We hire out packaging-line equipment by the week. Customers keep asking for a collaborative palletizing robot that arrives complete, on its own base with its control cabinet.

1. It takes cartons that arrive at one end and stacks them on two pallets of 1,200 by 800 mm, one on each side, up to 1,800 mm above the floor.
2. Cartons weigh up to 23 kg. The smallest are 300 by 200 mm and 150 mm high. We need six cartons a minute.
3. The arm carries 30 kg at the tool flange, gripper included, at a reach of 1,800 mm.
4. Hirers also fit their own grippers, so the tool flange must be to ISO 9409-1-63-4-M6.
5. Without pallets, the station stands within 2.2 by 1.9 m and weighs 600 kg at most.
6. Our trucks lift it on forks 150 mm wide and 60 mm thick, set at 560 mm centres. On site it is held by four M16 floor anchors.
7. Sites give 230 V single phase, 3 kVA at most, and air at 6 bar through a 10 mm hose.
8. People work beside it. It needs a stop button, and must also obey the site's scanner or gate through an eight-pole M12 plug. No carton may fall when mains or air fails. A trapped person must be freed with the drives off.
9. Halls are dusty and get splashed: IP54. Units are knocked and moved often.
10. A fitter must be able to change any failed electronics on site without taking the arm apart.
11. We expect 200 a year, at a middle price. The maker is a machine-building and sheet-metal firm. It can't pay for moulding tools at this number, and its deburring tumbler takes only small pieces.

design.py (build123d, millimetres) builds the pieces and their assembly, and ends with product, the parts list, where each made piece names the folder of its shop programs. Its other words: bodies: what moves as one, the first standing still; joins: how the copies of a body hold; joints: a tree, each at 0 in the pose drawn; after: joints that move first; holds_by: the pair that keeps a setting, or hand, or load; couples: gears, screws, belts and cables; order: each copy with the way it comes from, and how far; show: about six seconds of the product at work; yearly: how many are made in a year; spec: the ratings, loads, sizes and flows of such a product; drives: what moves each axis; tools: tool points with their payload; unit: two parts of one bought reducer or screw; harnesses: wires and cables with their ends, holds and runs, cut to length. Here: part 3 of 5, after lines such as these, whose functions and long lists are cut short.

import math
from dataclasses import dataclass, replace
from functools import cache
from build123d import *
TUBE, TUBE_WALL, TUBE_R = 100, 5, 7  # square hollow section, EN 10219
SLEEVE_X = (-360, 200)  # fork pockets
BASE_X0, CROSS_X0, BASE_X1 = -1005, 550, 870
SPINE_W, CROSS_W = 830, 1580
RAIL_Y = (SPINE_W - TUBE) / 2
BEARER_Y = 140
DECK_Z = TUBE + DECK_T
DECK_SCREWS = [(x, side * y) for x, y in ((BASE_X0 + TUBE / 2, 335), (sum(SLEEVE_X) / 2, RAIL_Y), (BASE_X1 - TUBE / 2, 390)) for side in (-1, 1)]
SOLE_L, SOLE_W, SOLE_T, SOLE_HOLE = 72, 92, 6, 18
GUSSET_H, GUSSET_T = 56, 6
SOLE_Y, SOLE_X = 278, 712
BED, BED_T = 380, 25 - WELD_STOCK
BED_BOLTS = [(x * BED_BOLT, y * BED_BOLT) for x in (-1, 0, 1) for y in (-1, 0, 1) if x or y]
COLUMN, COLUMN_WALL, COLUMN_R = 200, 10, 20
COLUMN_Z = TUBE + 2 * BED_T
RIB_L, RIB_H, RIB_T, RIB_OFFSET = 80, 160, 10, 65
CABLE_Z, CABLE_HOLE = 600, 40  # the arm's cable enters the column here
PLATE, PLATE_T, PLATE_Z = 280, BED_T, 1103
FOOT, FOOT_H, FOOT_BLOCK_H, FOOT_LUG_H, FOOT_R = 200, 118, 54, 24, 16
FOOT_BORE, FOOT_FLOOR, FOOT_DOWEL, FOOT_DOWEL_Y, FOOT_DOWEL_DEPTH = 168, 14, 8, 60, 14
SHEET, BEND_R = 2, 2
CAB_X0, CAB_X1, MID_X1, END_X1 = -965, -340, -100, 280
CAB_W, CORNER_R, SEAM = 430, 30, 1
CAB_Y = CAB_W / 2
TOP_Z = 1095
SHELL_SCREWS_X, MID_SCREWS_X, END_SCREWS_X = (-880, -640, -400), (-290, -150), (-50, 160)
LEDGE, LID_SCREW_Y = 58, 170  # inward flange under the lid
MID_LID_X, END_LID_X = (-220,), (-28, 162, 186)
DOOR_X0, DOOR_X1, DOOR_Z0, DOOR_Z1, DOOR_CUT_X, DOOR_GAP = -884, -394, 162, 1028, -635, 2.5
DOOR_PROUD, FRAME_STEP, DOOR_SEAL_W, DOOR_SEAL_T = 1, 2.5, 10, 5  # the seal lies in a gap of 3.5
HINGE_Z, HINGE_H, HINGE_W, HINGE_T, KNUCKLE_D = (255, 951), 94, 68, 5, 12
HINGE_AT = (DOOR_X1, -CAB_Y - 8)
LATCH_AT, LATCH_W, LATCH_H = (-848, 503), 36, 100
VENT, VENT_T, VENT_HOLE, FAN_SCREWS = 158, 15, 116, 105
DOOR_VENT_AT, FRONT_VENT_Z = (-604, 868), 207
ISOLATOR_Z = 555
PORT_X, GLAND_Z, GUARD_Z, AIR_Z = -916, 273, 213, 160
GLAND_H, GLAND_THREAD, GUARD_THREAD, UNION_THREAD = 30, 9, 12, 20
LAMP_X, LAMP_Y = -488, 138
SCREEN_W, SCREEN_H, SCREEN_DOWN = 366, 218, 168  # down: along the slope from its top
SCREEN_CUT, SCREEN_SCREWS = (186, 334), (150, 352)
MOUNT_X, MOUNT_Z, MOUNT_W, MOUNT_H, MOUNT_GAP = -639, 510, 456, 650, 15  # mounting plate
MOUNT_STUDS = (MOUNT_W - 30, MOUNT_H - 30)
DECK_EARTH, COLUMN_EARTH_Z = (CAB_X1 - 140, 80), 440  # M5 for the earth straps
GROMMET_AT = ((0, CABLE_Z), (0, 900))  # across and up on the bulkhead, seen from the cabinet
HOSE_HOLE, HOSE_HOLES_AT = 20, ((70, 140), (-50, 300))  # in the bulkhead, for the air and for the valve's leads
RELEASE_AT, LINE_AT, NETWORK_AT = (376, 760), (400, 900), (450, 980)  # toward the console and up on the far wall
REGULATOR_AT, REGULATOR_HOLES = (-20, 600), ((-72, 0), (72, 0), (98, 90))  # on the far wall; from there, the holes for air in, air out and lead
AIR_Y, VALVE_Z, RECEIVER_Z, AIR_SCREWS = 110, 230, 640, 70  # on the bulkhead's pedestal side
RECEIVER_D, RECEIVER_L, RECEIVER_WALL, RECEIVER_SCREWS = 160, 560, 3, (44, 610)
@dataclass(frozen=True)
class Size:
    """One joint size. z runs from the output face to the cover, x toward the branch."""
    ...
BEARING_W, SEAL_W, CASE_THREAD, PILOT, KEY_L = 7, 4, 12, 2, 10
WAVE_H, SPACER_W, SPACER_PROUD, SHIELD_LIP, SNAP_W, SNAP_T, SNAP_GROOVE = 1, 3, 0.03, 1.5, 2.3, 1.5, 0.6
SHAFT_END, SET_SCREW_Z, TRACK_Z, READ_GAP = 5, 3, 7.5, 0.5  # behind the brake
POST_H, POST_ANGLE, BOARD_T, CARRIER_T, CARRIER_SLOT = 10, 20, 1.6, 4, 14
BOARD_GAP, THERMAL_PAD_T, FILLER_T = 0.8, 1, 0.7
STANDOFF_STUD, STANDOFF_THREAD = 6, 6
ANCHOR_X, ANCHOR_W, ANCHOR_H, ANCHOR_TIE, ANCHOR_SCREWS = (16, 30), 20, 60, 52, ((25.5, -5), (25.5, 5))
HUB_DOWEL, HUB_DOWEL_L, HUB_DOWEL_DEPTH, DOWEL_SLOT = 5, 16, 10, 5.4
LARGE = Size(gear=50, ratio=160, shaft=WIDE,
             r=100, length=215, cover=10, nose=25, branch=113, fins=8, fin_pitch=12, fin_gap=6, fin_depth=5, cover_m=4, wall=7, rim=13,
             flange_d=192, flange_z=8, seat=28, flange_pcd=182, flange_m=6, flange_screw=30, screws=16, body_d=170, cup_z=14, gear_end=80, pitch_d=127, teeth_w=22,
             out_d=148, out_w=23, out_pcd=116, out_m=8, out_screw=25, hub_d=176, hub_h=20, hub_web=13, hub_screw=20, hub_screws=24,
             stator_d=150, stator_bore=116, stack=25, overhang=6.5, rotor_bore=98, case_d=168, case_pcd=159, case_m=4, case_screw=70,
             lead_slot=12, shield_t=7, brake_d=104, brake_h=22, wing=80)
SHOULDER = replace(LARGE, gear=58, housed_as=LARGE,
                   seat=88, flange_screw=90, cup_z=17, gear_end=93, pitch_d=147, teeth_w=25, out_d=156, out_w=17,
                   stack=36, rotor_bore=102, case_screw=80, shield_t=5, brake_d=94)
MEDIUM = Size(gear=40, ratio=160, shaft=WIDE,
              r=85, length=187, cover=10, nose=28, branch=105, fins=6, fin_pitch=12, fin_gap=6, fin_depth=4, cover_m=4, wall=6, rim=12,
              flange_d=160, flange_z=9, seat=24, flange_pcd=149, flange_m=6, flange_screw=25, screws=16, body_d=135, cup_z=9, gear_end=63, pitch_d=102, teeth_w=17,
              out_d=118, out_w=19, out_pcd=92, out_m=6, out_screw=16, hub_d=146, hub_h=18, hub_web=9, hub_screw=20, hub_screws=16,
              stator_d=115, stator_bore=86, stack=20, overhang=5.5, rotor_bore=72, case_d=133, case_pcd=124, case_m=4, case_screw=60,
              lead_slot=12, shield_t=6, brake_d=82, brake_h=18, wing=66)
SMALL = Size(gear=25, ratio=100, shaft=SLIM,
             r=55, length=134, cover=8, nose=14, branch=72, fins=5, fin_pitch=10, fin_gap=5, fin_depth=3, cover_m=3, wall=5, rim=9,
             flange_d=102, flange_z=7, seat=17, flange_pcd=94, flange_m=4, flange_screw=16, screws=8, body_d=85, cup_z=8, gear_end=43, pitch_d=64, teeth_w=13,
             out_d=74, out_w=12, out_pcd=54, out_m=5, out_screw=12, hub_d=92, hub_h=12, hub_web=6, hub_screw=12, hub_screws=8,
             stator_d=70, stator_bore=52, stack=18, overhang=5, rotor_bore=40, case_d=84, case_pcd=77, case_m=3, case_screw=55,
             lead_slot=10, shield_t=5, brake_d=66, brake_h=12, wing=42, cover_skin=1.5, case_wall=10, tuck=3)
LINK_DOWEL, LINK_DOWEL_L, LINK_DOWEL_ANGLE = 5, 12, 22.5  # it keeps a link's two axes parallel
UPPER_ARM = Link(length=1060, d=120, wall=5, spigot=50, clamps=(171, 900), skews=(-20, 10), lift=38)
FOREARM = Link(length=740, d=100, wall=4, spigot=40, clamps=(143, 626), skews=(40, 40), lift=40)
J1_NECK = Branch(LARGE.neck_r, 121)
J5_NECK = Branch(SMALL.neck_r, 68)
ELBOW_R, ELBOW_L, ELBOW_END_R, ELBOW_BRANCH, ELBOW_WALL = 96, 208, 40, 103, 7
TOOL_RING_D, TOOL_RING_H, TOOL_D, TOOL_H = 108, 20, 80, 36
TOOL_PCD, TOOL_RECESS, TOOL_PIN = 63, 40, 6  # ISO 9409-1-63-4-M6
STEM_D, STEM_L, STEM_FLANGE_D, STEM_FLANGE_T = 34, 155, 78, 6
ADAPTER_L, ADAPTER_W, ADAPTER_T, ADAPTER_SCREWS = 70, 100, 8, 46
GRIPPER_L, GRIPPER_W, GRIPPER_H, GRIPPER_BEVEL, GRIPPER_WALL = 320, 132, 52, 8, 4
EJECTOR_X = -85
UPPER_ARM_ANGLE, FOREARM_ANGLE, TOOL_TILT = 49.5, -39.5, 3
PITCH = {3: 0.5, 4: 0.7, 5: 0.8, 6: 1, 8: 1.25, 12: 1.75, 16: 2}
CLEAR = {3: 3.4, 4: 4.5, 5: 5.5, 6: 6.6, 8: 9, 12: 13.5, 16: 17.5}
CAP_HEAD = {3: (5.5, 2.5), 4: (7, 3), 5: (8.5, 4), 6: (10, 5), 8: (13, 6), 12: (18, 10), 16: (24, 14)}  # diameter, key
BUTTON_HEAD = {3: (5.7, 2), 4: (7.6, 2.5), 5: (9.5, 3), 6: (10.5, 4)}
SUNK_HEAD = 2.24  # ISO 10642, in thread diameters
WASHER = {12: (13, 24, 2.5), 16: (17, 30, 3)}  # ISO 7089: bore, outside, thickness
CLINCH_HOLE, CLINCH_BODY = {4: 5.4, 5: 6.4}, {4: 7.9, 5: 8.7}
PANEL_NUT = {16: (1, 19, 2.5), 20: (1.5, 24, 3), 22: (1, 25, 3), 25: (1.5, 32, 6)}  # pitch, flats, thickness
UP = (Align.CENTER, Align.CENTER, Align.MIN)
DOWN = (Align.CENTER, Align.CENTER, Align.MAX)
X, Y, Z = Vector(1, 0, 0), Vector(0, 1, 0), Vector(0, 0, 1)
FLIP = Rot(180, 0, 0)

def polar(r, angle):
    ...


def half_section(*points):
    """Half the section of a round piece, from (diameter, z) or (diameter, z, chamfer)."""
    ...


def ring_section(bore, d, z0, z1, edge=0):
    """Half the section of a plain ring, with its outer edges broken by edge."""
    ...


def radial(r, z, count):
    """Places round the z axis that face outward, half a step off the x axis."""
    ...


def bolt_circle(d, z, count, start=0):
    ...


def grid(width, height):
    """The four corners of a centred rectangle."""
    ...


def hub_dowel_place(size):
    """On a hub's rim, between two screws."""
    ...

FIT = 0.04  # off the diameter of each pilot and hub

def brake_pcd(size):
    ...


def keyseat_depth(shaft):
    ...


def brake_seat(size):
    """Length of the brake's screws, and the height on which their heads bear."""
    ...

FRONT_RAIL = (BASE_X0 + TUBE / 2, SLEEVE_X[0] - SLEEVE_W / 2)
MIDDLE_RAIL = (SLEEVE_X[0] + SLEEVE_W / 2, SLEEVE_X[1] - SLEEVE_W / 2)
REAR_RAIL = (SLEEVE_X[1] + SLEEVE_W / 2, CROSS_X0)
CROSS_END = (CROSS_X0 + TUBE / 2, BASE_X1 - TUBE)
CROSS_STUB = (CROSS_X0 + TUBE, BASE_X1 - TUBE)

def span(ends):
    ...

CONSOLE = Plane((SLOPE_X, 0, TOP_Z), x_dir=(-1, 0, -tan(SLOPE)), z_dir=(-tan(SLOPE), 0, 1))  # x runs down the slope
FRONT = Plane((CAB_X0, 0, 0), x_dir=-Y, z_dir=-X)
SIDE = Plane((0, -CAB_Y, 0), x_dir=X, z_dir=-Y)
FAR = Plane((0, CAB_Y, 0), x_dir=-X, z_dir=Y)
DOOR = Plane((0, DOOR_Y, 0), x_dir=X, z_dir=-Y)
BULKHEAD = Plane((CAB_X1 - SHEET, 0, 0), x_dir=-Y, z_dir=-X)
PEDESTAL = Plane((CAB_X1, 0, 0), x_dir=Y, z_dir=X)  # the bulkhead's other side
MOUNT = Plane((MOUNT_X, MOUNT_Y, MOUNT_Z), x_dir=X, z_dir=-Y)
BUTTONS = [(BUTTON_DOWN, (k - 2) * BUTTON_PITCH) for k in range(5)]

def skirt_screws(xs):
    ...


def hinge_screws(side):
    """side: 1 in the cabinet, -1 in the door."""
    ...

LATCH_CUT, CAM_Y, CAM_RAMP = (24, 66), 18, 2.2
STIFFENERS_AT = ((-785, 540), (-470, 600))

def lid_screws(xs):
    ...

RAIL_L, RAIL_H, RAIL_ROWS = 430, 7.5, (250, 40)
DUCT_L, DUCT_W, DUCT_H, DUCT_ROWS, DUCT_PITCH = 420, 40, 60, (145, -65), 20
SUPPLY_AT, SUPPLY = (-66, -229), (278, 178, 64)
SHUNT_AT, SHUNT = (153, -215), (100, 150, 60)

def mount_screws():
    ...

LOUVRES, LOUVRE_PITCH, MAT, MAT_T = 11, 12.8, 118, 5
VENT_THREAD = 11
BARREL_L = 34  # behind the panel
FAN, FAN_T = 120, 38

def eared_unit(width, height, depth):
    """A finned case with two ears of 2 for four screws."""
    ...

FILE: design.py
def make_drive_supply():
    return eared_unit(*SUPPLY)


def make_shunt_regulator():
    return eared_unit(*SHUNT)


def air_bracket():
    with BuildPart() as bracket:
        Box(AIR_SCREWS + 14, 24, 2, align=UP)
        with GridLocations(AIR_SCREWS, 0, 2, 1):
            Hole(CLEAR[4] / 2)
    return bracket.part


PRESSURE_LEAD, REGULATOR_PORT, VALVE_PORT = (38, 25, 50), (27, 36), (33, 20)  # ports: from the middle, and from the wall


def make_filter_regulator():
    """With shut-off valve, gauge, bowl and pressure switch; air comes in at -x."""
    with BuildPart() as regulator:
        add(air_bracket())
        Box(2 * REGULATOR_PORT[0], 50, 64, align=UP)
        with Locations(Pos(0, 0, REGULATOR_PORT[1]) * Rot(90, 0, 0)):
            Cylinder(22, 115, align=UP)
            Cylinder(6, 130, align=UP)  # drain cock
            Cylinder(18, 70, align=DOWN)
        Cylinder(20, 80, align=UP)
        with Locations(PRESSURE_LEAD):
            Box(22, 18, 24, align=(Align.CENTER, Align.MAX, Align.CENTER))
    return regulator.part


def make_solenoid_valve():
    """Air comes in below and leaves above; the coil stands off the wall."""
    with BuildPart() as valve:
        add(air_bracket())
        Box(36, 2 * VALVE_PORT[0], 40, align=UP)
        Box(24, 30, 84, align=UP)
    return valve.part


RECEIVER_AXIS = RECEIVER_D / 2 + 2 * RECEIVER_WALL  # from the wall
RECEIVER_IN, RECEIVER_OUT = (0, -RECEIVER_L / 2 - 20, RECEIVER_AXIS - 36), (0, RECEIVER_L / 2 + 14, RECEIVER_AXIS + 20)


def make_air_receiver():
    """It stands upright on its own strap: non-return valve and drain cock below, outlet and safety valve above."""
    with BuildPart() as receiver:
        Box(RECEIVER_SCREWS[0] + 20, RECEIVER_SCREWS[1] + 20, RECEIVER_WALL, align=UP)
        with GridLocations(*RECEIVER_SCREWS, 2, 2):
            Hole(CLEAR[5] / 2)
        with GridLocations(0, RECEIVER_L - RECEIVER_D, 1, 2):
            Box(60, RECEIVER_WALL, 20, align=UP)
        with Locations((0, 0, RECEIVER_AXIS), (0, 0, RECEIVER_IN[2])):
            Cylinder(10, -2 * RECEIVER_IN[1], rotation=(90, 0, 0))
        with Locations(RECEIVER_OUT):
            Box(22, 16, 31, align=DOWN)
        for inset, mode in ((0, Mode.ADD), (RECEIVER_WALL, Mode.SUBTRACT)):
            with BuildSketch(Plane.XY.offset(RECEIVER_AXIS)):
                RectangleRounded(RECEIVER_D - 2 * inset, RECEIVER_L - 2 * inset, RECEIVER_D / 4 - inset)
                split(bisect_by=Plane.YZ)
            revolve(axis=Axis((0, 0, RECEIVER_AXIS), Y), mode=mode)
    return receiver.part


# ================================================================== fasteners
def hex_socket(key, top, depth):
    with BuildSketch(Plane.XY.offset(top)) as socket:
        RegularPolygon(key / 2, 6, major_radius=False)
    extrude(socket.sketch, -depth, mode=Mode.SUBTRACT)


def make_cap_screw(m, length):
    head, key = CAP_HEAD[m]
    with BuildPart() as screw:
        revolve(half_section((0, -length), (m, -length, 0.4), (m, 0), (head, 0), (head, m, m / 10), (0, m)))
        hex_socket(key, m, 0.55 * m)
    return screw.part


def make_button_screw(m, length):
    (head, key), height = BUTTON_HEAD[m], 0.55 * m
    with BuildPart() as screw:
        with BuildSketch(Plane.XZ):
            with BuildLine():
                Polyline((0.65 * key, height), (0, height), (0, -length), (m / 2, -length), (m / 2, 0), (head / 2, 0), (head / 2, 0.3))
                RadiusArc((head / 2, 0.3), (0.65 * key, height), -0.6 * head)
            make_face()
        revolve(axis=Axis.Z)
        hex_socket(key, height, 0.3 * m)
    return screw.part


def make_sunk_screw(m, length):
    with BuildPart() as screw:
        revolve(half_section((0, -length), (m, -length, 0.4), (m, m * (1 - SUNK_HEAD) / 2), (SUNK_HEAD * m, 0), (0, 0)))
        hex_socket(BUTTON_HEAD[m][1], 0, 0.44 * m)
    return screw.part


def make_set_screw(m, length):
    with BuildPart() as screw:
        revolve(half_section((0, -length), (m, -length, 0.4), (m, 0), (0, 0)))
        hex_socket(m / 2, 0, m / 2)
    return screw.part


def make_tapping_screw():
    with BuildPart() as screw:
        revolve(half_section((0, -9.5), (0.7, -9.5), (3.5, -6.7), (3.5, 0), (6.6, 0), (6.6, 2.9, 1.1), (0, 2.9)))
        hex_socket(2.5, 2.9, 1.5)
    return screw.part


def make_washer(m):
    bore, outside, thickness = WASHER[m]
    with BuildPart() as washer:
        revolve(ring_section(bore, outside, 0, thickness))
    return washer.part


def make_earth_nut():
    with BuildPart() as nut:
        with BuildSketch():
            RegularPolygon(5, 6, major_radius=False)
            Circle(3, mode=Mode.SUBTRACT)
        extrude(amount=5.2)
    return nut.part

def make_clinch_nut(m):
    with BuildPart() as nut:
        revolve(half_section((m, -0.9), (CLINCH_HOLE[m], -0.9), (CLINCH_HOLE[m], 0), (CLINCH_BODY[m], 0), (CLINCH_BODY[m], 2), (m, 2)))
    return nut.part


def dowel(d, length):
    with BuildPart() as pin:
        revolve(half_section((0, 0), (d, 0, d / 10), (d, length, d / 10), (0, length)))
    return pin.part


def make_foot_dowel():
    return dowel(FOOT_DOWEL, 24)


def make_hub_dowel():
    return dowel(HUB_DOWEL, HUB_DOWEL_L)


def make_link_dowel():
    return dowel(LINK_DOWEL, LINK_DOWEL_L)


def make_tool_dowel():
    return dowel(TOOL_PIN, 12)


# ================================================================== axes
def heading(angle):
    """A direction in the arm's plane, that many degrees above level."""
    x, z = polar(1, angle)
    return Vector(x, 0, z)


def frame(origin, x, z):
    return Plane(origin, x_dir=x, z_dir=z).location


def point(place, x=0, y=0, z=0):
    return (place * Pos(x, y, z)).position


def way(place, x=0, y=0, z=1):
    return point(place, x, y, z) - place.position


ALONG_UPPER, ALONG_FORE, TOOL_UP = heading(UPPER_ARM_ANGLE), heading(FOREARM_ANGLE), heading(90 - TOOL_TILT)
J1 = frame((0, 0, PLATE_Z + FOOT_H), Y, Z)
J2 = frame(point(J1, J1_NECK.reach, 0, LARGE.branch), ALONG_UPPER, Y)
UPPER_TUBE = frame(point(J2, z=LARGE.branch), heading(UPPER_ARM_ANGLE + 90), ALONG_UPPER)
ELBOW = frame(point(UPPER_TUBE, z=UPPER_ARM.length) - Y * ELBOW_BRANCH, -ALONG_UPPER, Y)
J3 = frame(ELBOW.position, ALONG_FORE, -Y)
FORE_TUBE = frame(point(J3, z=MEDIUM.branch), heading(FOREARM_ANGLE + 90), ALONG_FORE)
J4 = frame(point(FORE_TUBE, z=FOREARM.length) + Y * SMALL.branch, -ALONG_FORE, -Y)
J5 = frame(J4.position + Y * J5_NECK.reach - TOOL_UP * SMALL.branch, -Y, TOOL_UP)
TOOL = J5 * Pos(0, 0, -TOOL_H)
GRIPPER = TOOL * Pos(0, 0, -STEM_L - ADAPTER_T - GRIPPER_H)
EJECTOR = GRIPPER * Pos(EJECTOR_X, 0, GRIPPER_H)


@dataclass
class Joint:
    name: str
    size: Size
    housing: str
    at: Location  # of the housing and all that stands still in it
    clock: Vector  # x of the pieces that turn with the output
    held: str  # the housing's body
    driven: str  # the output's body
    range: tuple
    speed: int


ELBOW_BEND, WRIST_BEND = UPPER_ARM_ANGLE - FOREARM_ANGLE, FOREARM_ANGLE + 90 + TOOL_TILT
JOINTS = [
    Joint("J1", LARGE, "Base joint housing", J1, X, "shoulder", "base", (-180, 180), 100),
    Joint("J2", SHOULDER, "Shoulder housing", J2, Z, "upper arm", "shoulder", (UPPER_ARM_ANGLE - 90 - 110, UPPER_ARM_ANGLE - 90 + 110), 90),
    Joint("J3", MEDIUM, "Elbow housing", J3, ALONG_UPPER, "forearm", "upper arm", (-ELBOW_BEND - 160, -ELBOW_BEND + 160), 120),
    Joint("J4", SMALL, "Wrist housing", J4, TOOL_UP, "forearm", "wrist", (-WRIST_BEND - 180, -WRIST_BEND + 180), 180),
    Joint("J5", SMALL, "Tool joint housing", J5, -Y, "wrist", "tool", (-360, 360), 180),
]

# ================================================================== pieces and where their copies stand
PIECES, PLACES, BODIES, JOINS = {}, {}, {"base": []}, []
WHITE, GREY, BLACK = "#f4f4f2 paint", "#55565a paint", "#1c1c1c paint"
S235, DC01, AL6061, AL7075, A356 = "mild steel S235", "steel DC01", "aluminium 6061-T6", "aluminium 7075-T6", "aluminium A356"


def made(material, finish, *names):
    for name in names:
        PIECES[name] = {"folder": name.lower().replace(" ", "_"), "material": material, "finish": finish}


def bought(name, what, material, finish, grams, *threads):
    PIECES[name] = {"bought": what, "material": material, "finish": finish, "grams": grams, **({"threads": threads} if threads else {})}


def thread(m, z0, z1, x=0, y=0, pitch=None, male=False):
    return {"male": male, "d": m, "pitch": pitch or PITCH[m], "from": [x, y, z0], "to": [x, y, z1]}


def thread_circle(m, z0, z1, d, count, start):
    return [thread(m, z0, z1, *polar(d / 2, start + 360 * k / count)) for k in range(count)]


def copy(piece, body, *places):
    """Sets copies of a piece on a body, and gives their names."""
    first = len(PLACES.setdefault(piece, [])) + 1
    PLACES[piece] += places
    names = [f"{piece}-{first + k}" for k in range(len(places))]
    BODIES.setdefault(body, []).extend(names)
    return names


def join(firsts, seconds, how):
    JOINS.extend([a, b, how] for a in firsts for b in seconds)


def put(names, come_from=None, travel=40):
    return {"put": names, **({} if come_from is None else {"from": come_from, "travel": travel})}


def group(name, steps, come_from, travel):
    return [{"group": name, "steps": steps}, put(["@" + name], come_from, travel)]


def screws(kind, m, length, body, places):
    """Sets screws, and gives the steps that drive them, one for each direction. In arm and tool, threadlocker locks them and seals their holes."""
    piece, steps = f"{kind} screw M{m}x{length}", {}
    PIECES[piece] = {"bought": f"{dict(Cap='ISO4762', Button='ISO7380', Sunk='ISO10642', Set='ISO4026')[kind]} M{m}x{length}", "finish": "blackened steel" if kind == "Cap" or body == "tool" else "zinc steel"}
    for name, place in zip(copy(piece, body, *places), places):
        steps.setdefault(tuple(round(v, 4) for v in way(place)), put([], way(place), length + 2))["put"].append(name)
    return list(steps.values())


def washers(m, body, places):
    PIECES[f"Washer M{m}"] = {"bought": f"ISO7089 M{m}", "finish": "zinc steel"}
    return put(copy(f"Washer M{m}", body, *places), way(places[0]), 10)


def bolts_on_washers(m, length, body, places):
    return [washers(m, body, places), *screws("Cap", m, length, body, [place * Pos(0, 0, WASHER[m][2]) for place in places])]


def dowels(piece, body, places, seat, length):
    """Dowels m6, driven into reamed holes until their ends stand at the places."""
    names = copy(piece, body, *[place * Pos(0, 0, -length) for place in places])
    join(names, seat, "press")
    return [put([name], way(place), length + 2) for name, place in zip(names, places)]


def clinch_nuts(m, sheet, body, places):
    PIECES[f"Clinch nut M{m}"] = {"bought": f"CLINCH M{m}"}
    nuts = copy(f"Clinch nut M{m}", body, *places)
    join(nuts, sheet, "press")
    return put(nuts, way(places[0]), 10)


def by_door(steps, near):
    """The same steps inside the cabinet: each piece is first brought in through the door's opening."""
    routed = []
    for step in steps:
        off = step["from"] * step["travel"]
        middle = Vector((DOOR_X0 + DOOR_X1) / 2, 0, (DOOR_Z0 + DOOR_Z1) / 2) - near - off
        aside = -Y * min(max((near + off).Y, 0), 120)
        routed.append({"put": step["put"], "path": [off, Vector(middle.X, 0, 0) + aside, Z * min(max(middle.Z, -120), 120), -Y * 2 * CAB_W]})
    return routed


def on(plane, x=0, y=0, z=0):
    return plane.location * Pos(x, y, z)


EARTH_POINTS = {
    "deck": Pos(*DECK_EARTH, DECK_Z), "to deck": on(BULKHEAD, -80, DECK_Z + 110),
    "column": Pos(-COLUMN / 2, 0, COLUMN_EARTH_Z) * Rot(0, -90, 0), "to column": on(BULKHEAD, 0, 460, -SHEET) * FLIP,
    "door": on(DOOR, DOOR_X1 - 34, 560, -SHEET) * FLIP, "to door": on(SIDE, CAB_X1 - 22, 660, -SHEET) * FLIP,
    "shell": on(SIDE, CAB_X1 - 22, 420, -SHEET) * FLIP,
}
EARTH_LUGS, LUG_T = {}, 2  # room for a ring lug and its toothed washer


def earth_stud(name, sheet, body="base"):
    """A stud welded to a sheet, with its nut."""
    bought("Earth stud", "earthing weld stud M6 x 16", S235, "steel", 5, thread(6, 3, 16, male=True))
    PIECES["Earth nut"] = {"bought": "ISO4032 M6"}
    place = EARTH_POINTS[name]
    stud = copy("Earth stud", body, place)
    join(stud, sheet, "weld")
    EARTH_LUGS[name] = stud[0], "ring M6", point(place, z=3)
    return [put(stud, way(place)), put(copy("Earth nut", body, place * Pos(0, 0, 3 + LUG_T)), way(place))]


def earth_screw(name, plate):
    """A screw of its own in a thick wall, on a land that is masked in coating."""
    EARTH_LUGS[name] = plate[0], "ring M5", EARTH_POINTS[name].position
    return screws("Button", 5, 8, "base", [EARTH_POINTS[name] * Pos(0, 0, LUG_T)])


# ------------------------------------------------------------------ base and column
def build_base():
    made(S235, GREY, "End tube", "Front rail", "Middle rail", "Rear rail", "Fork sleeve", "Inner crossbar", "Outer crossbar", "Crossbar end", "Crossbar stub",
         "Anchor sole", "Anchor gusset", "Bed plate")
    made(S235, "#8a8a8c paint", "Deck")
    made(S235, BLACK, "Column foot", "Column", "Column rib", "Arm plate")

    def across(piece, x):
        return copy(piece, "base", Pos(x, 0, TUBE / 2) * Rot(0, 0, 90))

    def along(piece, ends, y, turned=Location()):
        return copy(piece, "base", Pos(sum(ends) / 2, y, TUBE / 2), Pos(sum(ends) / 2, -y, TUBE / 2) * turned)

    rows = [across("End tube", FRONT_RAIL[0]), along("Front rail", FRONT_RAIL, RAIL_Y, FLIP), across("Fork sleeve", SLEEVE_X[0]),
            along("Middle rail", MIDDLE_RAIL, RAIL_Y) + along("Middle rail", MIDDLE_RAIL, BEARER_Y), across("Fork sleeve", SLEEVE_X[1]),
            along("Rear rail", REAR_RAIL, RAIL_Y), across("Inner crossbar", CROSS_END[0]),
            along("Crossbar end", CROSS_END, (CROSS_W - TUBE) / 2, FLIP) + along("Crossbar stub", CROSS_STUB, RAIL_Y), across("Outer crossbar", BASE_X1 - TUBE / 2)]
    steps = [put(rows[0])]
    for before, row in zip(rows, rows[1:]):
        join(row, before, "weld")  # MIG
        steps.append(put(row, Z, 120))
    bed = copy("Bed plate", "base", Pos(0, 0, TUBE))
    join(bed, rows[3][2:] + rows[4], "weld")
    steps.append(put(bed, Z))
    for side, end in zip((1, -1), rows[7]):
        for place, tube in ((Pos(BASE_X0, side * SOLE_Y, 0) * Rot(0, 0, 180), rows[0]), (Pos(SOLE_X, side * CROSS_W / 2, 0) * Rot(0, 0, 90 * side), [end])):
            sole = copy("Anchor sole", "base", place)
            gussets = copy("Anchor gusset", "base", *[place * Pos(0, k * (SOLE_W - GUSSET_T) / 2, SOLE_T) * Rot(90, 0, 0) for k in (-1, 1)])
            join(gussets, sole + tube, "weld")
            join(sole, tube, "weld")
            steps += [put(sole, way(place, 1, 0, 0)), put(gussets, way(place, 1, 0, 0), 90)]
    deck = copy("Deck", "base", Pos(0, 0, DECK_Z))
    steps += [put(deck, Z), *earth_screw("deck", deck)]
    steps += screws("Sunk", 5, 10, "base", [Pos(x, y, DECK_Z) for x, y in DECK_SCREWS])

    foot, column, plate = copy("Column foot", "base", Pos(0, 0, TUBE + BED_T)), copy("Column", "base", Pos(0, 0, COLUMN_Z)), copy("Arm plate", "base", Pos(0, 0, PLATE_Z))
    ribs = copy("Column rib", "base", *[Rot(0, 0, 90 * k) * Pos(COLUMN / 2, side * RIB_OFFSET, COLUMN_Z) * Rot(90, 0, 0) for k in range(4) for side in (-1, 1)])
    join(column, foot + plate + ribs, "weld")
    join(ribs, foot, "weld")
    steps += group("column", [put(foot), put(column, Z), put(ribs, Z, 1000), put(plate, Z), *earth_screw("column", column)], Z, 60)
    steps += bolts_on_washers(16, 45, "base", [Pos(x, y, COLUMN_Z) for x, y in BED_BOLTS])
    bought("Column grommet", "rubber grommet 32 x 40, wall 10", "rubber", "black rubber", 9)
    steps.append(put(copy("Column grommet", "base", Pos(-COLUMN / 2, 0, CABLE_Z) * Rot(0, -90, 0)), -X))
    return steps


# ------------------------------------------------------------------ cabinet
RAIL_DEVICES = {  # rail, places along it, what it is, grams
    "Control terminals": (0, (-180,), "rail terminal blocks, 2 x 6 bridged, one way fused at 2 A, 24 V", 120),
    "Safety relay": (0, (-100,), "configurable safety relay 24 V, two inputs of two channels for contacts or OSSD, manual reset, contactor feedback, five safe outputs with delay", 330),
    "IO module": (0, (0,), "digital I/O module 24 V, 8 in, 8 out, on the controller's rail bus", 200),
    "Motion controller": (0, (100,), "robot motion controller 24 V 15 W, CANopen and two Ethernet ports", 520),
    "Line module": (0, (179,), "digital I/O module 24 V, 4 in, 4 out, short-proof sensor supply, on the controller's rail bus", 110),
    "Earth terminals": (1, (-180,), "rail earth terminal blocks, 6 ways, 4 mm2", 130),
    "Circuit breaker": (1, (-120,), "miniature circuit breaker 230 V C16, 2 poles", 240),
    "Mains filter": (1, (-60,), "mains filter 230 V 16 A, rail mounted", 380),
    "Control supply": (1, (4,), "power supply 230 V to 24 V 100 W, fused, rail mounted", 420),
    "Battery unit": (1, (66,), "uninterruptible DC supply 24 V 2 A with built-in battery 0.8 Ah, switches off after 20 minutes, rail mounted", 900),
    "Contactor": (1, (124, 184), "contactor 230 V 25 A, 3 poles and a mirror contact, coil 24 V DC", 480),
}
FRONT_INSIDE, FAR_INSIDE, LEVEL = Plane((CAB_X0 + SHEET, 0, 0), x_dir=Y, z_dir=X), Plane((0, CAB_Y - SHEET, 0), x_dir=X, z_dir=-Y), Rot(0, 0, 90)
TIES = {  # tie mounts by the sheet that they stick on; the wires pass along their y
    "Deck-1": {f"floor {k}": Pos(x, -70, DECK_Z) * LEVEL for k, x in enumerate((-780, -520))},
    "Cabinet roof-1": {"roof": Pos(LAMP_X - 30, -30, TOP_Z - SHEET) * FLIP},
    "Bulkhead-1": {"feed": on(BULKHEAD, -110, CABLE_Z) * LEVEL, "earth far": on(BULKHEAD, -135, 470) * LEVEL,
                   "earth near": on(BULKHEAD, 100, 490) * LEVEL, "valve": on(BULKHEAD, -55, 530), "valve low": on(BULKHEAD, -55, 380), "conduit": on(BULKHEAD, 0, 760)},
    "Cabinet shell-1": {"mains": on(FRONT_INSIDE, -110, 380), "fan low": on(FRONT_INSIDE, 115, 320), "fan high": on(FAR_INSIDE, -901, 580),
                        **{f"console {k}": on(FRONT_INSIDE, 162 - 68 * k, 810) * LEVEL for k in range(len(BUTTONS))},
                        "guard low": on(FRONT_INSIDE, -165, 320), "guard middle": on(FRONT_INSIDE, -165, 520), "guard high": on(FRONT_INSIDE, -165, 720),
                        "loom left": on(FAR_INSIDE, -890, 850) * LEVEL, "loom right": on(FAR_INSIDE, -782, 860) * LEVEL,
                        "lamps high": on(FAR_INSIDE, -530, 990), "lamps low": on(FAR_INSIDE, -575, 900)},
}
PEDESTAL_TIES = {"Deck-1": {"floor 2": Pos(-240, 40, DECK_Z)}, "Bulkhead-1": {"leads": on(PEDESTAL, 130, 300) * LEVEL},
                 "Column-1": {"column": frame((-COLUMN / 2, 0, 1010), -Y, -X)}}
COVER_TIES = {"End cover-1": {"air low": on(FAR_INSIDE, -60, 220) * LEVEL, "air in": on(FAR_INSIDE, 92, 440), "air out": on(FAR_INSIDE, -52, 440), "switch": on(FAR_INSIDE, -80, 570)}}
TIE_MOUNTS = {name: place for lot in (TIES, PEDESTAL_TIES, COVER_TIES) for places in lot.values() for name, place in places.items()}
REGULATOR, VALVE, RECEIVER = on(FAR, *REGULATOR_AT), on(PEDESTAL, AIR_Y, VALVE_Z), on(PEDESTAL, AIR_Y, RECEIVER_Z)


def build_mounting_plate():
    made("galvanised steel DX51D", "zinc steel", "Mounting plate")
    bought("DIN rail", f"mounting rail EN 60715 35 x 7.5, {RAIL_L} long", "steel", "zinc steel", 150)
    bought("Wiring duct", f"slotted wiring duct {DUCT_W} x {DUCT_H}, {DUCT_L} long", "PVC", "grey plastic", 130)
    bought("Drive supply", "enclosed power supply 230 V to 48 V 2400 W, with fuse, fan and mounting brackets", "aluminium", "aluminium", 3300)
    bought("Shunt regulator", "shunt regulator 48 V with braking resistor 300 W and output fuse 40 A", "aluminium", "black anodised aluminium", 1100)
    plate = copy("Mounting plate", "base", on(MOUNT))
    steps = [put(plate), clinch_nuts(4, plate, "base", [on(MOUNT, x, y, -SHEET) * FLIP for x, y in mount_screws()])]
    rails = copy("DIN rail", "base", *[on(MOUNT, 0, y) for y in RAIL_ROWS])
    units = copy("Drive supply", "base", on(MOUNT, *SUPPLY_AT)) + copy("Shunt regulator", "base", on(MOUNT, *SHUNT_AT))
    steps.append(put(rails + units + copy("Wiring duct", "base", *[on(MOUNT, 0, y) for y in DUCT_ROWS]), -Y))
    steps += screws("Button", 4, 6, "base", [on(MOUNT, x, y, 1 if y in RAIL_ROWS else 2) for x, y in mount_screws()])
    for name, (row, xs, what, grams) in RAIL_DEVICES.items():
        bought(name, what, "PA6-GF30 V0", {"Safety relay": "#e8c400 plastic", "Earth terminals": "#6aa82c plastic"}.get(name, "light grey plastic"), grams)
        devices = copy(name, "base", *[on(MOUNT, x, RAIL_ROWS[row], RAIL_H) for x in xs])
        join(devices, [rails[row]], "snap")
        steps.append(put(devices, -Y, 130))
    return steps


def panel_nuts(m, body, places):
    pitch, flats, thickness = PANEL_NUT[m]
    material, finish, grams = ("PA6", "black plastic", 3) if m == 25 else ("brass", "nickel", m // 5)
    bought(f"Panel nut M{m}", f"panel nut M{m}x{pitch}, hexagon {flats}, {thickness} thick", material, finish, grams, thread(m, 0, -thickness, pitch=pitch))
    return copy(f"Panel nut M{m}", body, *places)


def panel_unit(name, what, finish, grams, m, depth, places, top=None, material="PA6"):
    """A unit whose thread goes through a panel into a nut; it comes with its own sealing ring. top: name and finish of its cap or release ring."""
    bought(name, what, material, finish, grams, thread(m, 0, -depth, pitch=PANEL_NUT[m][0], male=True))
    names = copy(name, "base", *places)
    if top:
        bought(top[0], what, "PA6", top[1], 2)
        names += copy(top[0], "base", *places)
    nuts = panel_nuts(m, "base", [place * Pos(0, 0, -SHEET) for place in places])
    return [put(names, way(places[0]), depth + 10), *by_door([put(nuts, -way(places[0]), 56)], places[0].position)]


def m12_socket(name, place):
    steps = panel_unit(f"{name} socket", "panel socket M12, 8 poles, with leads, 24 V 2 A", "nickel", 22, 16, GUARD_THREAD, [place], top=(f"{name} insert", "black plastic"), material="brass")
    join([f"{name} insert-1"], [f"{name} socket-1"], "press")
    return steps


def tie_mount(sheet, place, travel):
    bought("Tie mount", "adhesive cable tie mount 25 x 25", "PA6", "white plastic", 2)
    mount = copy("Tie mount", "base", place)
    join(mount, [sheet], "glue")
    return put(mount, way(place), travel)


def hose_grommets(places):
    bought("Hose grommet", f"rubber grommet {HOSE_HOLE - 8} x {HOSE_HOLE}, wall 2", "rubber", "black rubber", 2)
    return put(copy("Hose grommet", "base", *places), way(places[0]))


def air_screws(place, z):
    return [place * Pos(side * AIR_SCREWS / 2, 0, z) for side in (-1, 1)]


def receiver_screws(z):
    return [RECEIVER * Pos(x, y, z) for x, y in grid(*RECEIVER_SCREWS)]


def vent(body, place):
    bought("Vent grille", f"louvred filter grille {VENT} x {VENT} for a fan of 120", "ABS", "#dedede plastic", 150, *[thread(4, 0, VENT_THREAD, x, y) for x, y in grid(FAN_SCREWS, FAN_SCREWS)])
    bought("Filter mat", f"filter mat G3, {MAT} x {MAT_T}", "foam", "#303030 foam", 3)
    return group(f"{body} vent", [put(copy("Vent grille", body, place)), put(copy("Filter mat", body, place), -way(place))], way(place), 40)


def hinge_nuts(sheet, body, side, plane):
    return clinch_nuts(5, sheet, body, [on(plane, x, z, -SHEET) * FLIP for x, z in hinge_screws(side)])


def build_door():
    made(DC01, WHITE, "Door", "Door stiffener")
    door = copy("Door", "door", on(DOOR))
    welded = copy("Door stiffener", "door", *[on(DOOR, x, z, -SHEET) * FLIP for x, z in STIFFENERS_AT])
    join(welded, door, "weld")  # spot welds
    grille = on(DOOR, *DOOR_VENT_AT)
    steps = [put(door), put(welded, Y), hinge_nuts(door, "door", -1, DOOR), *earth_stud("door", door, "door")]
    steps += vent("door", grille)
    steps += screws("Button", 4, 12, "door", [grille * Pos(x, y, -SHEET) * FLIP for x, y in grid(FAN_SCREWS, FAN_SCREWS)])
    return steps


def fit_latch():
    """It snaps into its cut-out from outside, the cam turned along the slot."""
    name, place = "snap-in flush cabinet latch 100 x 36 with lift handle, lock and cam", on(DOOR, *LATCH_AT)
    bought("Latch", name, "PA6-GF30", "#dcdcdc plastic", 60)
    bought("Latch cam", name, "steel", "zinc steel", 25)
    latch, cam = copy("Latch", "door", place), copy("Latch cam", "latch cam", place * Pos(0, CAM_Y, 0))
    join(latch, ["Door-1"], "snap")
    return [{**put(cam, -Y), "turn": {"at": point(place, 0, CAM_Y), "axis": -Y, "angle": 90}}, put(latch, -Y)]


def hang_door():
    hinge_name = f"surface hinge {HINGE_H} x {HINGE_W}, six countersunk holes"
    bought("Hinge fixed leaf", hinge_name, "zinc", "satin chrome", 130)
    bought("Hinge door leaf", hinge_name, "zinc", "satin chrome", 100)
    places = [Pos(*HINGE_AT, z) for z in HINGE_Z]

    def bolts(body, side):
        return screws("Sunk", 5, 10, body, [on(SIDE, x, z, HINGE_T) for x, z in hinge_screws(side)])

    steps = build_door() + [put(copy("Hinge fixed leaf", "base", *places) + copy("Hinge door leaf", "door", *places), -Y)] + bolts("door", -1)
    return group("door", steps, -Y, 80) + bolts("base", 1) + fit_latch()


def build_cabinet():
    made(DC01, WHITE, "Cabinet shell", "Cabinet roof", "Bulkhead", "Frame spacer", "Door frame")
    made("foam", "black foam", "Door seal", "Front seal")
    bought("Weld bush", f"tapped weld bush M6, 20 x {MOUNT_GAP}", S235, "steel", 34, thread(6, 0, 2 - MOUNT_GAP))
    shell, roof, bulkhead = copy("Cabinet shell", "base", Location()), copy("Cabinet roof", "base", Location()), copy("Bulkhead", "base", on(BULKHEAD))
    spacer, door_frame = copy("Frame spacer", "base", on(SIDE, z=-SHEET)), copy("Door frame", "base", on(SIDE, z=-SHEET - FRAME_STEP))
    bushes = copy("Weld bush", "base", *[on(MOUNT, x, y, -SHEET) for x, y in grid(*MOUNT_STUDS)])
    join(spacer + bushes + bulkhead + roof, shell, "weld")  # TIG; the seams that show are ground flush
    join(door_frame, spacer, "weld")  # in stitches, with seam sealer between them
    join(roof, bulkhead, "weld")
    air_nuts = [clinch_nuts(m, bulkhead, "base", [place * FLIP for place in places]) for m, places in ((4, air_screws(VALVE, -SHEET)), (5, receiver_screws(-SHEET)))]
    steps = [put(shell), hinge_nuts(shell, "base", 1, SIDE), put(spacer, Y), put(door_frame, Y), put(bushes, -Y), *earth_stud("shell", shell), *earth_stud("to door", shell)]
    steps += group("bulkhead", [put(bulkhead), *air_nuts, *earth_stud("to deck", bulkhead), *earth_stud("to column", bulkhead)], X, 40)
    front_seal = copy("Front seal", "base", Pos(0, 0, DECK_Z))
    join(front_seal, ["Deck-1"], "glue")
    steps = [put(front_seal, Z)] + group("cabinet", steps + [put(roof, Z)], Z, 1100)
    steps += pedestal_screws(SHELL_SCREWS_X, ())
    for sheet, places in TIES.items():
        for place in places.values():
            steps += by_door([tie_mount(sheet, place, 30 if sheet in bulkhead else 130)], place.position)
    steps += panel_unit("Release selector", "key selector switch 22 mm, 1 pole, off and 4 ways, 24 V 1 A", "black plastic", 45, 22, BARREL_L, [on(FAR, *RELEASE_AT)])

    steps += [{"group": "mounting plate", "steps": build_mounting_plate()}, put(["@mounting plate"], -Y, 480)]
    steps += screws("Button", 6, 12, "base", [on(MOUNT, x, y) for x, y in grid(*MOUNT_STUDS)])
    seal = copy("Door seal", "base", on(SIDE, z=-SHEET - FRAME_STEP))
    join(seal, door_frame, "glue")
    bought("Wall grommet", "rubber grommet 32 x 40, wall 2", "rubber", "black rubber", 5)
    steps += [put(seal, -Y), put(copy("Wall grommet", "base", *[on(BULKHEAD, *at) for at in GROMMET_AT]), -X), hose_grommets([on(BULKHEAD, *at) for at in HOSE_HOLES_AT])]

    screen, panel = on(CONSOLE, SCREEN_DOWN), "touch panel 14 inch, 24 V 18 W, Ethernet"
    bought("Touchscreen", panel, "PC-ABS", "#666668 plastic", 2050, *[thread(4, 0, 5, x, y) for x, y in grid(*SCREEN_SCREWS)])
    bought("Screen glass", panel, "glass", "#050505 plastic", 150)
    bezel, glass = copy("Touchscreen", "base", screen), copy("Screen glass", "base", screen)
    join(glass, bezel, "glue")
    steps.append(put(bezel + glass, CONSOLE.z_dir, 60))
    steps += by_door(screws("Button", 4, 6, "base", [screen * Pos(x, y, -SHEET) * FLIP for x, y in grid(*SCREEN_SCREWS)]), screen.position)
    buttons = [on(CONSOLE, *at) for at in BUTTONS]
    steps += panel_unit("Emergency stop", "emergency stop button 22 mm, mushroom 40, 2 NC, 24 V 3 A", "#d8454f plastic", 55, 22, BARREL_L, buttons[:1])
    steps += panel_unit("Stop button", "push button 22 mm, red, 1 NC, 24 V 3 A", "black plastic", 35, 22, BARREL_L, buttons[1:2], top=("Stop button cap", "#d01010 plastic"))
    steps += panel_unit("Push button", "push button 16 mm, white, 1 NO, 24 V 3 A", "white plastic", 14, 16, BARREL_L, buttons[2:])
    steps += panel_unit("Green lamp", "LED dome lamp 66 mm, green, 24 V 1 W", "#10e020 plastic", 70, 22, BARREL_L, [Pos(LAMP_X, LAMP_Y, TOP_Z)])
    steps += panel_unit("Red lamp", "LED dome lamp 66 mm, red, 24 V 1 W", "#f01010 plastic", 70, 22, BARREL_L, [Pos(LAMP_X, -LAMP_Y, TOP_Z)])
    steps += panel_unit("Mains gland", "cable gland M25 x 1.5, cable 9 to 17 mm, nylon, IP68", "black plastic", 19, 25, GLAND_THREAD, [on(SIDE, PORT_X, GLAND_Z)])
    steps += m12_socket("Guard", on(SIDE, PORT_X, GUARD_Z)) + m12_socket("Line", on(FAR, *LINE_AT))
    steps += panel_unit("Network socket", "panel coupler RJ45 22 mm, Cat6, with dust cap", "black plastic", 20, 22, BARREL_L, [on(FAR, *NETWORK_AT)])
    steps += panel_unit("Air inlet", "push-in bulkhead union, reducing 10 to 8 mm", "nickel", 50, 20, UNION_THREAD, [on(SIDE, PORT_X, AIR_Z)],
                        top=("Inlet release ring", "#1565c0 plastic"), material="brass")

    grille = on(FRONT, 0, FRONT_VENT_Z)
    bought("Fan", "axial fan 120 x 38, 24 V 6 W", "PBT-GF30", "black plastic", 260)
    fixings = screws("Cap", 4, 50, "base", [grille * Pos(x, y, -SHEET - FAN_T) * FLIP for x, y in grid(FAN_SCREWS, FAN_SCREWS)])
    steps += vent("base", grille) + by_door([put(copy("Fan", "base", grille * Pos(0, 0, -SHEET)), X, 20)] + fixings, grille.position)
    isolator, handle = on(FRONT, 0, ISOLATOR_Z), "isolator handle 72 x 72, red on yellow, single-hole mounting"
    bought("Isolator plate", handle, "PA6", "#e8d810 plastic", 50, thread(22, 0, -14, pitch=1, male=True))
    bought("Isolator knob", handle, "PA6", "#d01010 plastic", 25)
    bought("Isolator switch", "switch disconnector 230 V 25 A, 2 poles", "PA6-GF30 V0", "grey plastic", 140, thread(22, 0, -14, pitch=1))
    steps += [put(copy("Isolator plate", "base", isolator) + copy("Isolator knob", "base", isolator), -X)]
    return steps + by_door([put(copy("Isolator switch", "base", isolator * Pos(0, 0, -SHEET)), X, 20)], isolator.position)


def fit_receiver():
    """Valve and receiver hang outside the electrics, on the bulkhead; all goes in where the far middle panel will stand."""
    bought("Solenoid valve", "solenoid valve 3/2 G1/4, normally open, 24 V 3 W, 8 bar", "aluminium", "aluminium", 220)
    bought("Air receiver", f"air receiver 10 l, 11 bar, {RECEIVER_D} x {RECEIVER_L}, with non-return valve, safety valve and drain cock", "aluminium", "aluminium", 2900)
    steps = [tie_mount(sheet, place, 30) for sheet, places in PEDESTAL_TIES.items() for place in places.values()]
    steps += [put(copy("Solenoid valve", "base", VALVE), X, 10)] + screws("Button", 4, 6, "base", air_screws(VALVE, 2))
    steps += [put(copy("Air receiver", "base", RECEIVER), X, 10)] + screws("Button", 5, 8, "base", receiver_screws(RECEIVER_WALL))
    return steps


def fit_regulator():
    """On the end cover's outside, where it is read, drained and shut off with the cabinet locked."""
    bought("Filter regulator", "filter regulator G1/4 with lockable shut-off valve, gauge and pressure switch 24 V, 10 bar", "aluminium", "light grey paint", 520)
    steps = [clinch_nuts(4, ["End cover-1"], "base", [place * FLIP for place in air_screws(REGULATOR, -SHEET)]), hose_grommets([REGULATOR * Pos(*at) for at in REGULATOR_HOLES])]
    steps += [tie_mount(sheet, place, 30) for sheet, places in COVER_TIES.items() for place in places.values()]
    return steps + [put(copy("Filter regulator", "base", REGULATOR), Y)] + screws("Button", 4, 6, "base", air_screws(REGULATOR, 2))


def pedestal_sheet(piece, place, spots, come_from, fittings=()):
    made(DC01, WHITE, piece)
    sheet = copy(piece, "base", place)
    return group(sheet[0].lower(), [put(sheet), clinch_nuts(5, sheet, "base", [Pos(x, y, TOP_Z - 2 * SHEET) * FLIP for x, y in spots]), *fittings], come_from, 420)


def pedestal_screws(skirt_xs, lid_xs):
    return screws("Button", 5, 8, "base", [Pos(x, y, DECK_Z + SHEET) for x, y in skirt_screws(skirt_xs)] + [Pos(x, y, TOP_Z) for x, y in lid_screws(lid_xs)])


def cover_column():
    """End cover and lid go on before the arm."""
    made(DC01, WHITE, "Pedestal lid")
    steps = fit_receiver() + pedestal_sheet("End cover", Location(), lid_screws(END_LID_X), X, fit_regulator())
    return steps + [put(copy("Pedestal lid", "base", Pos(0, 0, TOP_Z)), Z)] + pedestal_screws(END_SCREWS_X, END_LID_X)


def close_pedestal():
    """The middle panels give the way to the receiver and to the cables between cabinet and column: they go on last, and come off alone."""
    steps = []
    for side in (-1, 1):
        place = Pos((CAB_X1 + MID_X1) / 2, side * CAB_Y, 0) * Rot(0, 0, 90 + 90 * side)
        steps += pedestal_sheet("Middle panel", place, [(MID_LID_X[0], side * LID_SCREW_Y)], Y * side)
    return steps + pedestal_screws(MID_SCREWS_X, MID_LID_X)


# ------------------------------------------------------------------ joints
# Stretched out with 30 kg, shoulder and elbow stay under their gears' rated torque.
# All gears have cups of the full length, half their pitch circle. The shoulder's is screwed down through its circular spline.
# The controller fits speed and ramps to load and reach, so that no move or stop asks more than the peak, or more than 40 A of the bus.
# The same moment tilts the base's crossed roller bearing (148 across, rollers of 10, C0 60 kN): at the shoulder's peak, by a third of its static 4400 N m.
RATINGS = {  # gear: rated and peak N m, grams; motor: lasting and peak N m, rpm, grams; brake: N m, grams
    LARGE: ((688, 1534, 8900), (9, 22, 2700, 2200), (9, 900)),
    SHOULDER: ((969, 2392, 12500), (13, 32, 2700, 3000), (9, 800)),
    MEDIUM: ((382, 841, 5000), (3.4, 8.5, 3200, 1000), (4, 450)),
    SMALL: ((87, 204, 1200), (1.25, 3.1, 3000, 340), (1.5, 190)),
}
GEAR_EFFICIENCY = 0.75
TORQUE_LIMIT = 13  # N m: the most that a drive puts into its wave generator


def drive(joint):
    """At the joint: what the gear bears or what motor and drive give through it, whichever is less."""
    (rated, peak, _), (torque, most, *_), _ = RATINGS[joint.size]
    unit, gain = UNITS[joint.name], joint.size.ratio * GEAR_EFFICIENCY
    return {"joint": joint.name, "by": [unit["stator"], unit["rotor"]], "rated": min(rated, gain * torque), "peak": min(peak, gain * most, gain * TORQUE_LIMIT),
            "speed": joint.speed, "brake": True}

def list_joint_pieces(size):
    n, drum, shaft, j = size.gear, size.drum.gear, size.shaft, size.shaft.journal
    (rated, peak, gear_g), (torque, most, rpm, motor_g), (hold, brake_g) = RATINGS[size]
    made(AL6061, "aluminium", f"Motor case {n}", f"End shield {n}", f"Cable tube {drum}", f"Bearing spacer {j}", f"Setting ring {j}")
    made(AL7075, "aluminium", f"Output hub {drum}")
    made("alloy steel 42CrMo4", "steel", f"Rotor shaft {n}")
    made(AL6061, WHITE, f"Cover {drum}")
    made("foam", "black foam", f"Cover gasket {drum}")
    made("silicone", "#f0f0ee rubber", f"Joint band {drum}")
    made("aluminium 1050-H14", "aluminium", f"Board carrier {drum}")
    made("aluminium 5052-H32", "aluminium", f"Cable bridge {j}", "Cable anchor")
    made("FR4", "green", f"Drive board {j}")
    keyed = f"bore {shaft.nose} with a keyway of {shaft.key}"
    gear = f"strain wave reducer with crossed roller output bearing, high torque size {n}, rim {size.flange_d}, {size.ratio} to 1, {rated} N m, peak {peak} N m, {keyed}"
    bought(f"Gear case {n}", gear, "alloy steel", "grey steel", round(0.6 * gear_g), *thread_circle(size.case_m, size.gear_end, size.gear_end - CASE_THREAD, size.case_pcd, 4, 45))
    bought(f"Output bearing {n}", gear, "bearing steel", "bright steel", round(0.2 * gear_g),
           *thread_circle(size.out_m, 0, size.cup_z - 1, size.out_pcd, size.screws, 180 / size.screws))
    bought(f"Flexspline {n}", gear, "alloy steel", "bright steel", round(0.04 * gear_g))
    bought(f"Wave generator {n}", gear, "bearing steel", "bright steel", round(0.16 * gear_g))
    bought(f"Gear seal {n}", gear, "rubber NBR", "black rubber", 2)
    motor = f"frameless torque motor {size.stator_d} x {size.stack}, bore {size.rotor_bore}, {torque} N m, peak {most} N m, {rpm} rpm, 48 V, with thermistor"
    bought(f"Stator {n}", motor, "laminated silicon steel", "steel", round(0.56 * motor_g))
    bought(f"End winding {n}", motor, "copper, potted", "copper", round(0.08 * motor_g))
    bought(f"Rotor {n}", motor, "steel ring with neodymium magnets", "nickel", round(0.28 * motor_g))
    brake = f"slim spring-applied brake {hold} N m, 24 V 10 W, {keyed}, {size.brake_d} x {size.brake_h}"
    bought(f"Brake body {n}", brake, "steel", "blackened steel", round(0.85 * brake_g), *thread_circle(3, size.brake_end, size.brake_end - STANDOFF_STUD - 1, shaft.posts, 4, POST_ANGLE))
    bought(f"Brake disc {n}", brake, "steel", "grey steel", round(0.15 * brake_g))
    bearing = f"thin section ball bearing {j} x {shaft.bearing} x {BEARING_W}, sealed"
    bought(f"Bearing outer ring {j}", bearing, "bearing steel", "ground steel", round(0.4 * j))
    bought(f"Bearing inner ring {j}", bearing, "bearing steel", "ground steel", round(0.4 * j))
    bought(f"Wave spring {j}", f"wave spring washer for a bearing of {shaft.bearing}", "spring steel", "blackened steel", 2)
    bought(f"Shaft seal {j}", f"rotary shaft seal {j} x {shaft.seal} x {SEAL_W}, FKM", "rubber FKM", "black rubber", 4)
    bought(f"Nose seal {j}", f"rotary shaft seal {shaft.nose} x {shaft.nose_seal} x {SEAL_W}, FKM", "rubber FKM", "black rubber", 3)
    bought(f"Snap ring {j}", f"flat wire snap ring for a shaft of {j}, {SNAP_W} x {SNAP_T}, graded in steps of 0.05", "spring steel", "blackened steel", round(j / 12, 1))
    PIECES[f"Snap ring {j}"]["flexible"] = True
    bearing = f"thin section ball bearing {shaft.tube} x {shaft.tube_bearing} x {CARRIER_T}, sealed"
    bought(f"Tube bearing outer ring {j}", bearing, "bearing steel", "ground steel", round(shaft.tube / 8))
    bought(f"Tube bearing inner ring {j}", bearing, "bearing steel", "ground steel", round(shaft.tube / 8))
    bought(f"Edge bush {j}", f"nylon cable bushing for a hole of {shaft.tube_bore}", "PA6", "black plastic", 0.3)
    bought(f"Key {j}", f"round-ended shaft key {shaft.key} x {shaft.key} x {KEY_L}", "steel C45", "steel", round(0.07 * shaft.key**2, 1))
    encoder = f"dual magnetic absolute encoder, 19 bit, hollow, rings {shaft.nose} and {shaft.tube}, 3.3 V"
    bought(f"Motor encoder ring {j}", f"motor ring for {encoder}", "stainless steel 430", "dark grey steel", j + 10,
           *[{**thread(3, 0, 0), "from": point(place, z=7), "to": place.position} for place in radial(shaft.nose / 2, SET_SCREW_Z, 2)])
    bought(f"Output encoder ring {j}", f"output ring for {encoder}", "stainless steel 430", "dark grey steel", j // 4)
    bought(f"Encoder reader {j}", f"reading board of {encoder}", "FR4", "#1c4f9c plastic", j // 3)
    for height in (POST_H, shaft.standoff):
        bought(f"Standoff M3x{height}", f"hexagon standoff M3 x {height} with a stud of {STANDOFF_STUD}, brass", "brass", "brass", round(0.2 + height / 5, 1),
               thread(3, 0, -STANDOFF_STUD, male=True), thread(3, height, height - STANDOFF_THREAD))
    bought("Board spacer", f"spacer washer 3.2 x 6 x {BOARD_GAP}, steel", "steel", "zinc steel", 0.13)
    bought(f"Thermal pad {j}", f"self-adhesive insulating thermal pad {span(shaft.pad)} x {shaft.pad[2]} x {THERMAL_PAD_T}, 6 W/m K", "silicone", "#8fa6c4 rubber", j // 16)
    bought(f"Gap filler {drum}", "thermal gap filler, two-part silicone, 3.5 W/m K, cured in place", "silicone", "#d8a0b0 rubber", round(size.wing / 80, 1))


def output_frame(joint):
    return frame(joint.at.position, joint.clock, way(joint.at))


def build_motor(joint):
    """Case, stator, rotor shaft and end shield. The rear bearing is fixed both ways against the wave generator's thrust."""
    size, at, held, spun = joint.size, joint.at, joint.held, joint.name + " rotor"
    n, j, rear, outward = size.gear, size.shaft.journal, way(at), way(at, 1, 0, 0)
    case, seal = copy(f"Motor case {n}", held, at), copy(f"Shaft seal {j}", held, at * Pos(0, 0, size.gear_end - PILOT))
    stator = copy(f"Stator {n}", held, at)
    windings = copy(f"End winding {n}", held, at * Pos(0, 0, size.stack_z - size.overhang), at * Pos(0, 0, size.stack_z + size.stack))
    shaft, rotor = copy(f"Rotor shaft {n}", spun, at), copy(f"Rotor {n}", spun, at)
    inner = copy(f"Bearing inner ring {j}", spun, *[at * Pos(0, 0, z) for z in size.bearing_z])
    outer = copy(f"Bearing outer ring {j}", held, *[at * Pos(0, 0, z) for z in size.bearing_z])
    keys = copy(f"Key {j}", spun, *[at * Pos(size.shaft.nose / 2 - keyseat_depth(size.shaft), 0, z) for z in size.key_z])
    spring, behind = copy(f"Wave spring {j}", held, at * Pos(0, 0, size.bearing_z[0] - WAVE_H)), at * Pos(0, 0, size.bearing_z[1] + BEARING_W)
    join(seal, case, "press")
    join(stator, case, "glue")
    join(rotor, shaft, "glue")
    join(inner, shaft, "press")  # k5, against shoulders
    join(keys, shaft, "press")  # tapped into closed seats, and shut in by the hubs
    UNITS[joint.name].update(stator=stator[0], rotor=rotor[0], winding=windings[1], shaft=shaft[0])
    steps = [put(case), put(seal, -rear), put(stator + windings, rear, 80), put(spring, rear, 80)]
    steps += group(joint.name + " rotor", [put(shaft), put(keys, outward), put(rotor, rear, 120), put([inner[0], outer[0]], -rear, 60)], rear, 120)
    steps += [put(copy(f"End shield {n}", held, at), rear, 60), put([inner[1], outer[1]], rear, 60)]
    return steps + [put(copy(f"Snap ring {j}", spun, behind), rear), put(copy(f"Bearing spacer {j}", held, behind), rear)]


def build_cartridge(joint):
    """Motor, gear, brake, the reader's posts and the motor's encoder ring, which is drawn up against a gauge on these posts and then locked."""
    size, at, held, driven, spun = joint.size, joint.at, joint.held, joint.driven, joint.name + " rotor"
    n, j, rear, out = size.gear, size.shaft.journal, way(at), output_frame(joint)
    list_joint_pieces(size)
    steps = build_motor(joint)
    wave, cup, bearing = copy(f"Wave generator {n}", spun, at), copy(f"Flexspline {n}", driven, out), copy(f"Output bearing {n}", driven, out)
    seal = copy(f"Nose seal {j}", driven, out * Pos(0, 0, size.cup_z) * FLIP)
    join(wave, [UNITS[joint.name]["shaft"]], "glue")  # retaining compound of medium strength, which a puller parts
    join(seal, bearing, "press")
    steps += [put(copy(f"Gear case {n}", held, at) + copy(f"Gear seal {n}", held, at) + bearing + cup + wave, -rear, 60), put(seal, -rear)]
    steps += screws("Cap", size.case_m, size.case_screw, held, [at * p for p in bolt_circle(size.case_pcd, size.shield_end, 4, 45)])
    brake, (length, seat) = copy(f"Brake body {n}", held, at), brake_seat(size)
    steps.append(put(brake + copy(f"Brake disc {n}", spun, at), rear))
    steps += screws("Cap", size.cover_m, length, held, [at * p for p in bolt_circle(brake_pcd(size), seat, 4)])
    steps.append(put(copy(f"Standoff M3x{POST_H}", held, *[at * p for p in bolt_circle(size.shaft.posts, size.brake_end, 4, POST_ANGLE)]), rear))
    steps.append(put(copy(f"Motor encoder ring {j}", spun, at * Pos(0, 0, size.brake_end)), rear))
    UNITS[joint.name].update(wave=wave[0], cup=cup[0], brake=brake[0])
    return steps + screws("Set", 3, 6, spun, [at * p for p in radial((size.shaft.nose - FIT) / 2 + 6, size.brake_end + SET_SCREW_Z, 2)])


def hub_floor(joint):
    """Looks out of a joint's hub."""
    return output_frame(joint) * Pos(0, 0, -joint.size.hub_web) * FLIP


def fit_output(joint):
    """The hub from the front, the cable tube with its encoder ring from the rear; one nut parts them again.
    The ring's depth under the reader's posts is gauged, and the setting ring changed until the read gap is 0.5 within 0.1."""
    size, driven, out, floor = joint.size, joint.driven, output_frame(joint), hub_floor(joint)
    n, j, rear, unit = size.drum.gear, size.shaft.journal, way(joint.at), UNITS[joint.name]
    unit["hub"], = copy("Tool flange" if driven == "tool" else f"Output hub {n}", driven, out)
    steps = [put([unit["hub"]], -rear)]
    if size.drum is LARGE:
        steps += dowels("Hub dowel", driven, [out * hub_dowel_place(size) * Pos(0, 0, HUB_DOWEL_L - HUB_DOWEL_DEPTH)], [unit["hub"]], HUB_DOWEL_L)
    steps += screws("Cap", size.out_m, size.out_screw, driven, [floor * p for p in bolt_circle(size.out_pcd, 0, size.screws, 180 / size.screws)])
    tube, ring = copy(f"Cable tube {n}", driven, out), copy(f"Output encoder ring {j}", driven, out * Pos(0, 0, size.brake_end))
    setting = copy(f"Setting ring {j}", driven, out * Pos(0, 0, PILOT))
    join(ring + setting, tube, "glue")  # a drop keeps the chosen setting ring on the tube while that goes down the shaft
    bench = [put(tube), put(ring, rear), put(setting, -rear)]
    if driven != "tool":
        for mouth in (out * Pos(0, 0, size.tube_ends[0]) * FLIP, out * Pos(0, 0, size.tube_ends[1])):
            bush = copy(f"Edge bush {j}", driven, mouth)
            join(bush, tube, "press")
            bench.append(put(bush, way(mouth)))
    steps += group(joint.name + " cable tube", bench, rear, size.length + 20) + [put(panel_nuts(size.shaft.tube_m, driven, [floor * FLIP]), -rear)]
    if joint.name in ("J1", "J3"):  # the other harnesses come from a bridge close by
        unit["anchor"], = copy("Cable anchor", driven, floor)
        steps += [put([unit["anchor"]], -rear)] + screws("Button", 3, 8, driven, [floor * Pos(x, y, SHEET) for x, y in ANCHOR_SCREWS])
    return steps


def bridge_place(joint):
    return joint.at * Pos(0, polar(joint.size.shaft.posts / 2, -45)[1], joint.size.bridge_z)


def fit_drive(joint):
    """Reader, carrier, drive board and cable bridge, through the cover's opening."""
    size, shaft, at, held = joint.size, joint.size.shaft, joint.at, joint.held
    n, j, rear, seat, top = size.drum.gear, shaft.journal, way(at), Pos(0, 0, size.carrier_z), size.carrier_z + CARRIER_T

    def spots(z, angle=45):
        return [at * p for p in bolt_circle(shaft.posts, z, 4, angle)]

    reader, carrier = copy(f"Encoder reader {j}", held, at * Pos(0, 0, size.reader_z)), copy(f"Board carrier {n}", held, at * seat)
    outer, inner = copy(f"Tube bearing outer ring {j}", held, at * seat), copy(f"Tube bearing inner ring {j}", joint.driven, at * seat)
    filler = copy(f"Gap filler {n}", held, *[at * Pos(0, 0, sum(size.filler_z) / 2) * turn for turn in (Location(), FLIP)])
    board, bridge = copy(f"Drive board {j}", held, at * Pos(0, 0, size.board_z)), copy(f"Cable bridge {j}", held, bridge_place(joint))
    pad, spacers = copy(f"Thermal pad {j}", held, at * Pos(0, 0, top)), copy("Board spacer", held, *spots(top))
    join(outer + filler + pad + spacers, carrier, "glue")  # so the spacers stay put while a board is changed
    UNITS[joint.name].update(reader=reader[0], board=board[0], bridge=bridge[0])
    steps = [put(reader, rear)]
    steps += group(joint.name + " carrier", [put(carrier), put(outer + inner, rear)], rear, 60) + screws("Sunk", 3, 10, held, spots(top, POST_ANGLE))
    steps.append({"put": filler, "in_place": "poured"})
    steps += [put(names, rear) for names in (pad, spacers, board)]
    heads = spots(size.bridge_z - shaft.standoff)
    steps += screws("Button", 3, 6, held, heads[:2])
    steps += [put(copy(f"Standoff M3x{shaft.standoff}", held, *heads[2:]), rear), put(bridge, rear)]
    return steps + screws("Button", 3, 6, held, spots(size.bridge_z + SHEET)[2:])


def fit_cartridge(joint):
    size = joint.size
    steps = group(joint.name + " cartridge", build_cartridge(joint), -way(joint.at), size.length + 20)
    heads = bolt_circle(size.flange_pcd, size.flange_z, size.screws, 180 / size.screws)
    return steps + screws("Cap", size.flange_m, size.flange_screw, joint.held, [joint.at * p * FLIP for p in heads]) + fit_output(joint) + fit_drive(joint)


def fasten_hub(joint):
    """The radial screws that draw a neck onto its joint's hub, and the band over them. In base and shoulder, 24 screws at 11 kN press the dry seat with 200 kN;
    at a friction of 0.2 it holds 3500 N m, over twice the drive's peak. The one dowel only lines the holes up, and has play in its slot."""
    size, out = joint.size, output_frame(joint)
    steps = screws("Sunk", size.flange_m, size.hub_screw, joint.driven, [out * p for p in radial(size.hub_seat_r, -size.hub_h / 2, size.hub_screws)])
    return steps + [{"put": copy(f"Joint band {size.drum.gear}", joint.driven, out), "in_place": "wound"}]  # a closed ring: it waits on the neck, and is rolled into its groove


def clamp_places(link, tube):
    return [frame(point(tube, link.d / 2 + link.lift, 0, z), Y, way(tube, 1, 0, 0)) * Rot(0, 0, skew) for z, skew in zip(link.clamps, link.skews)]
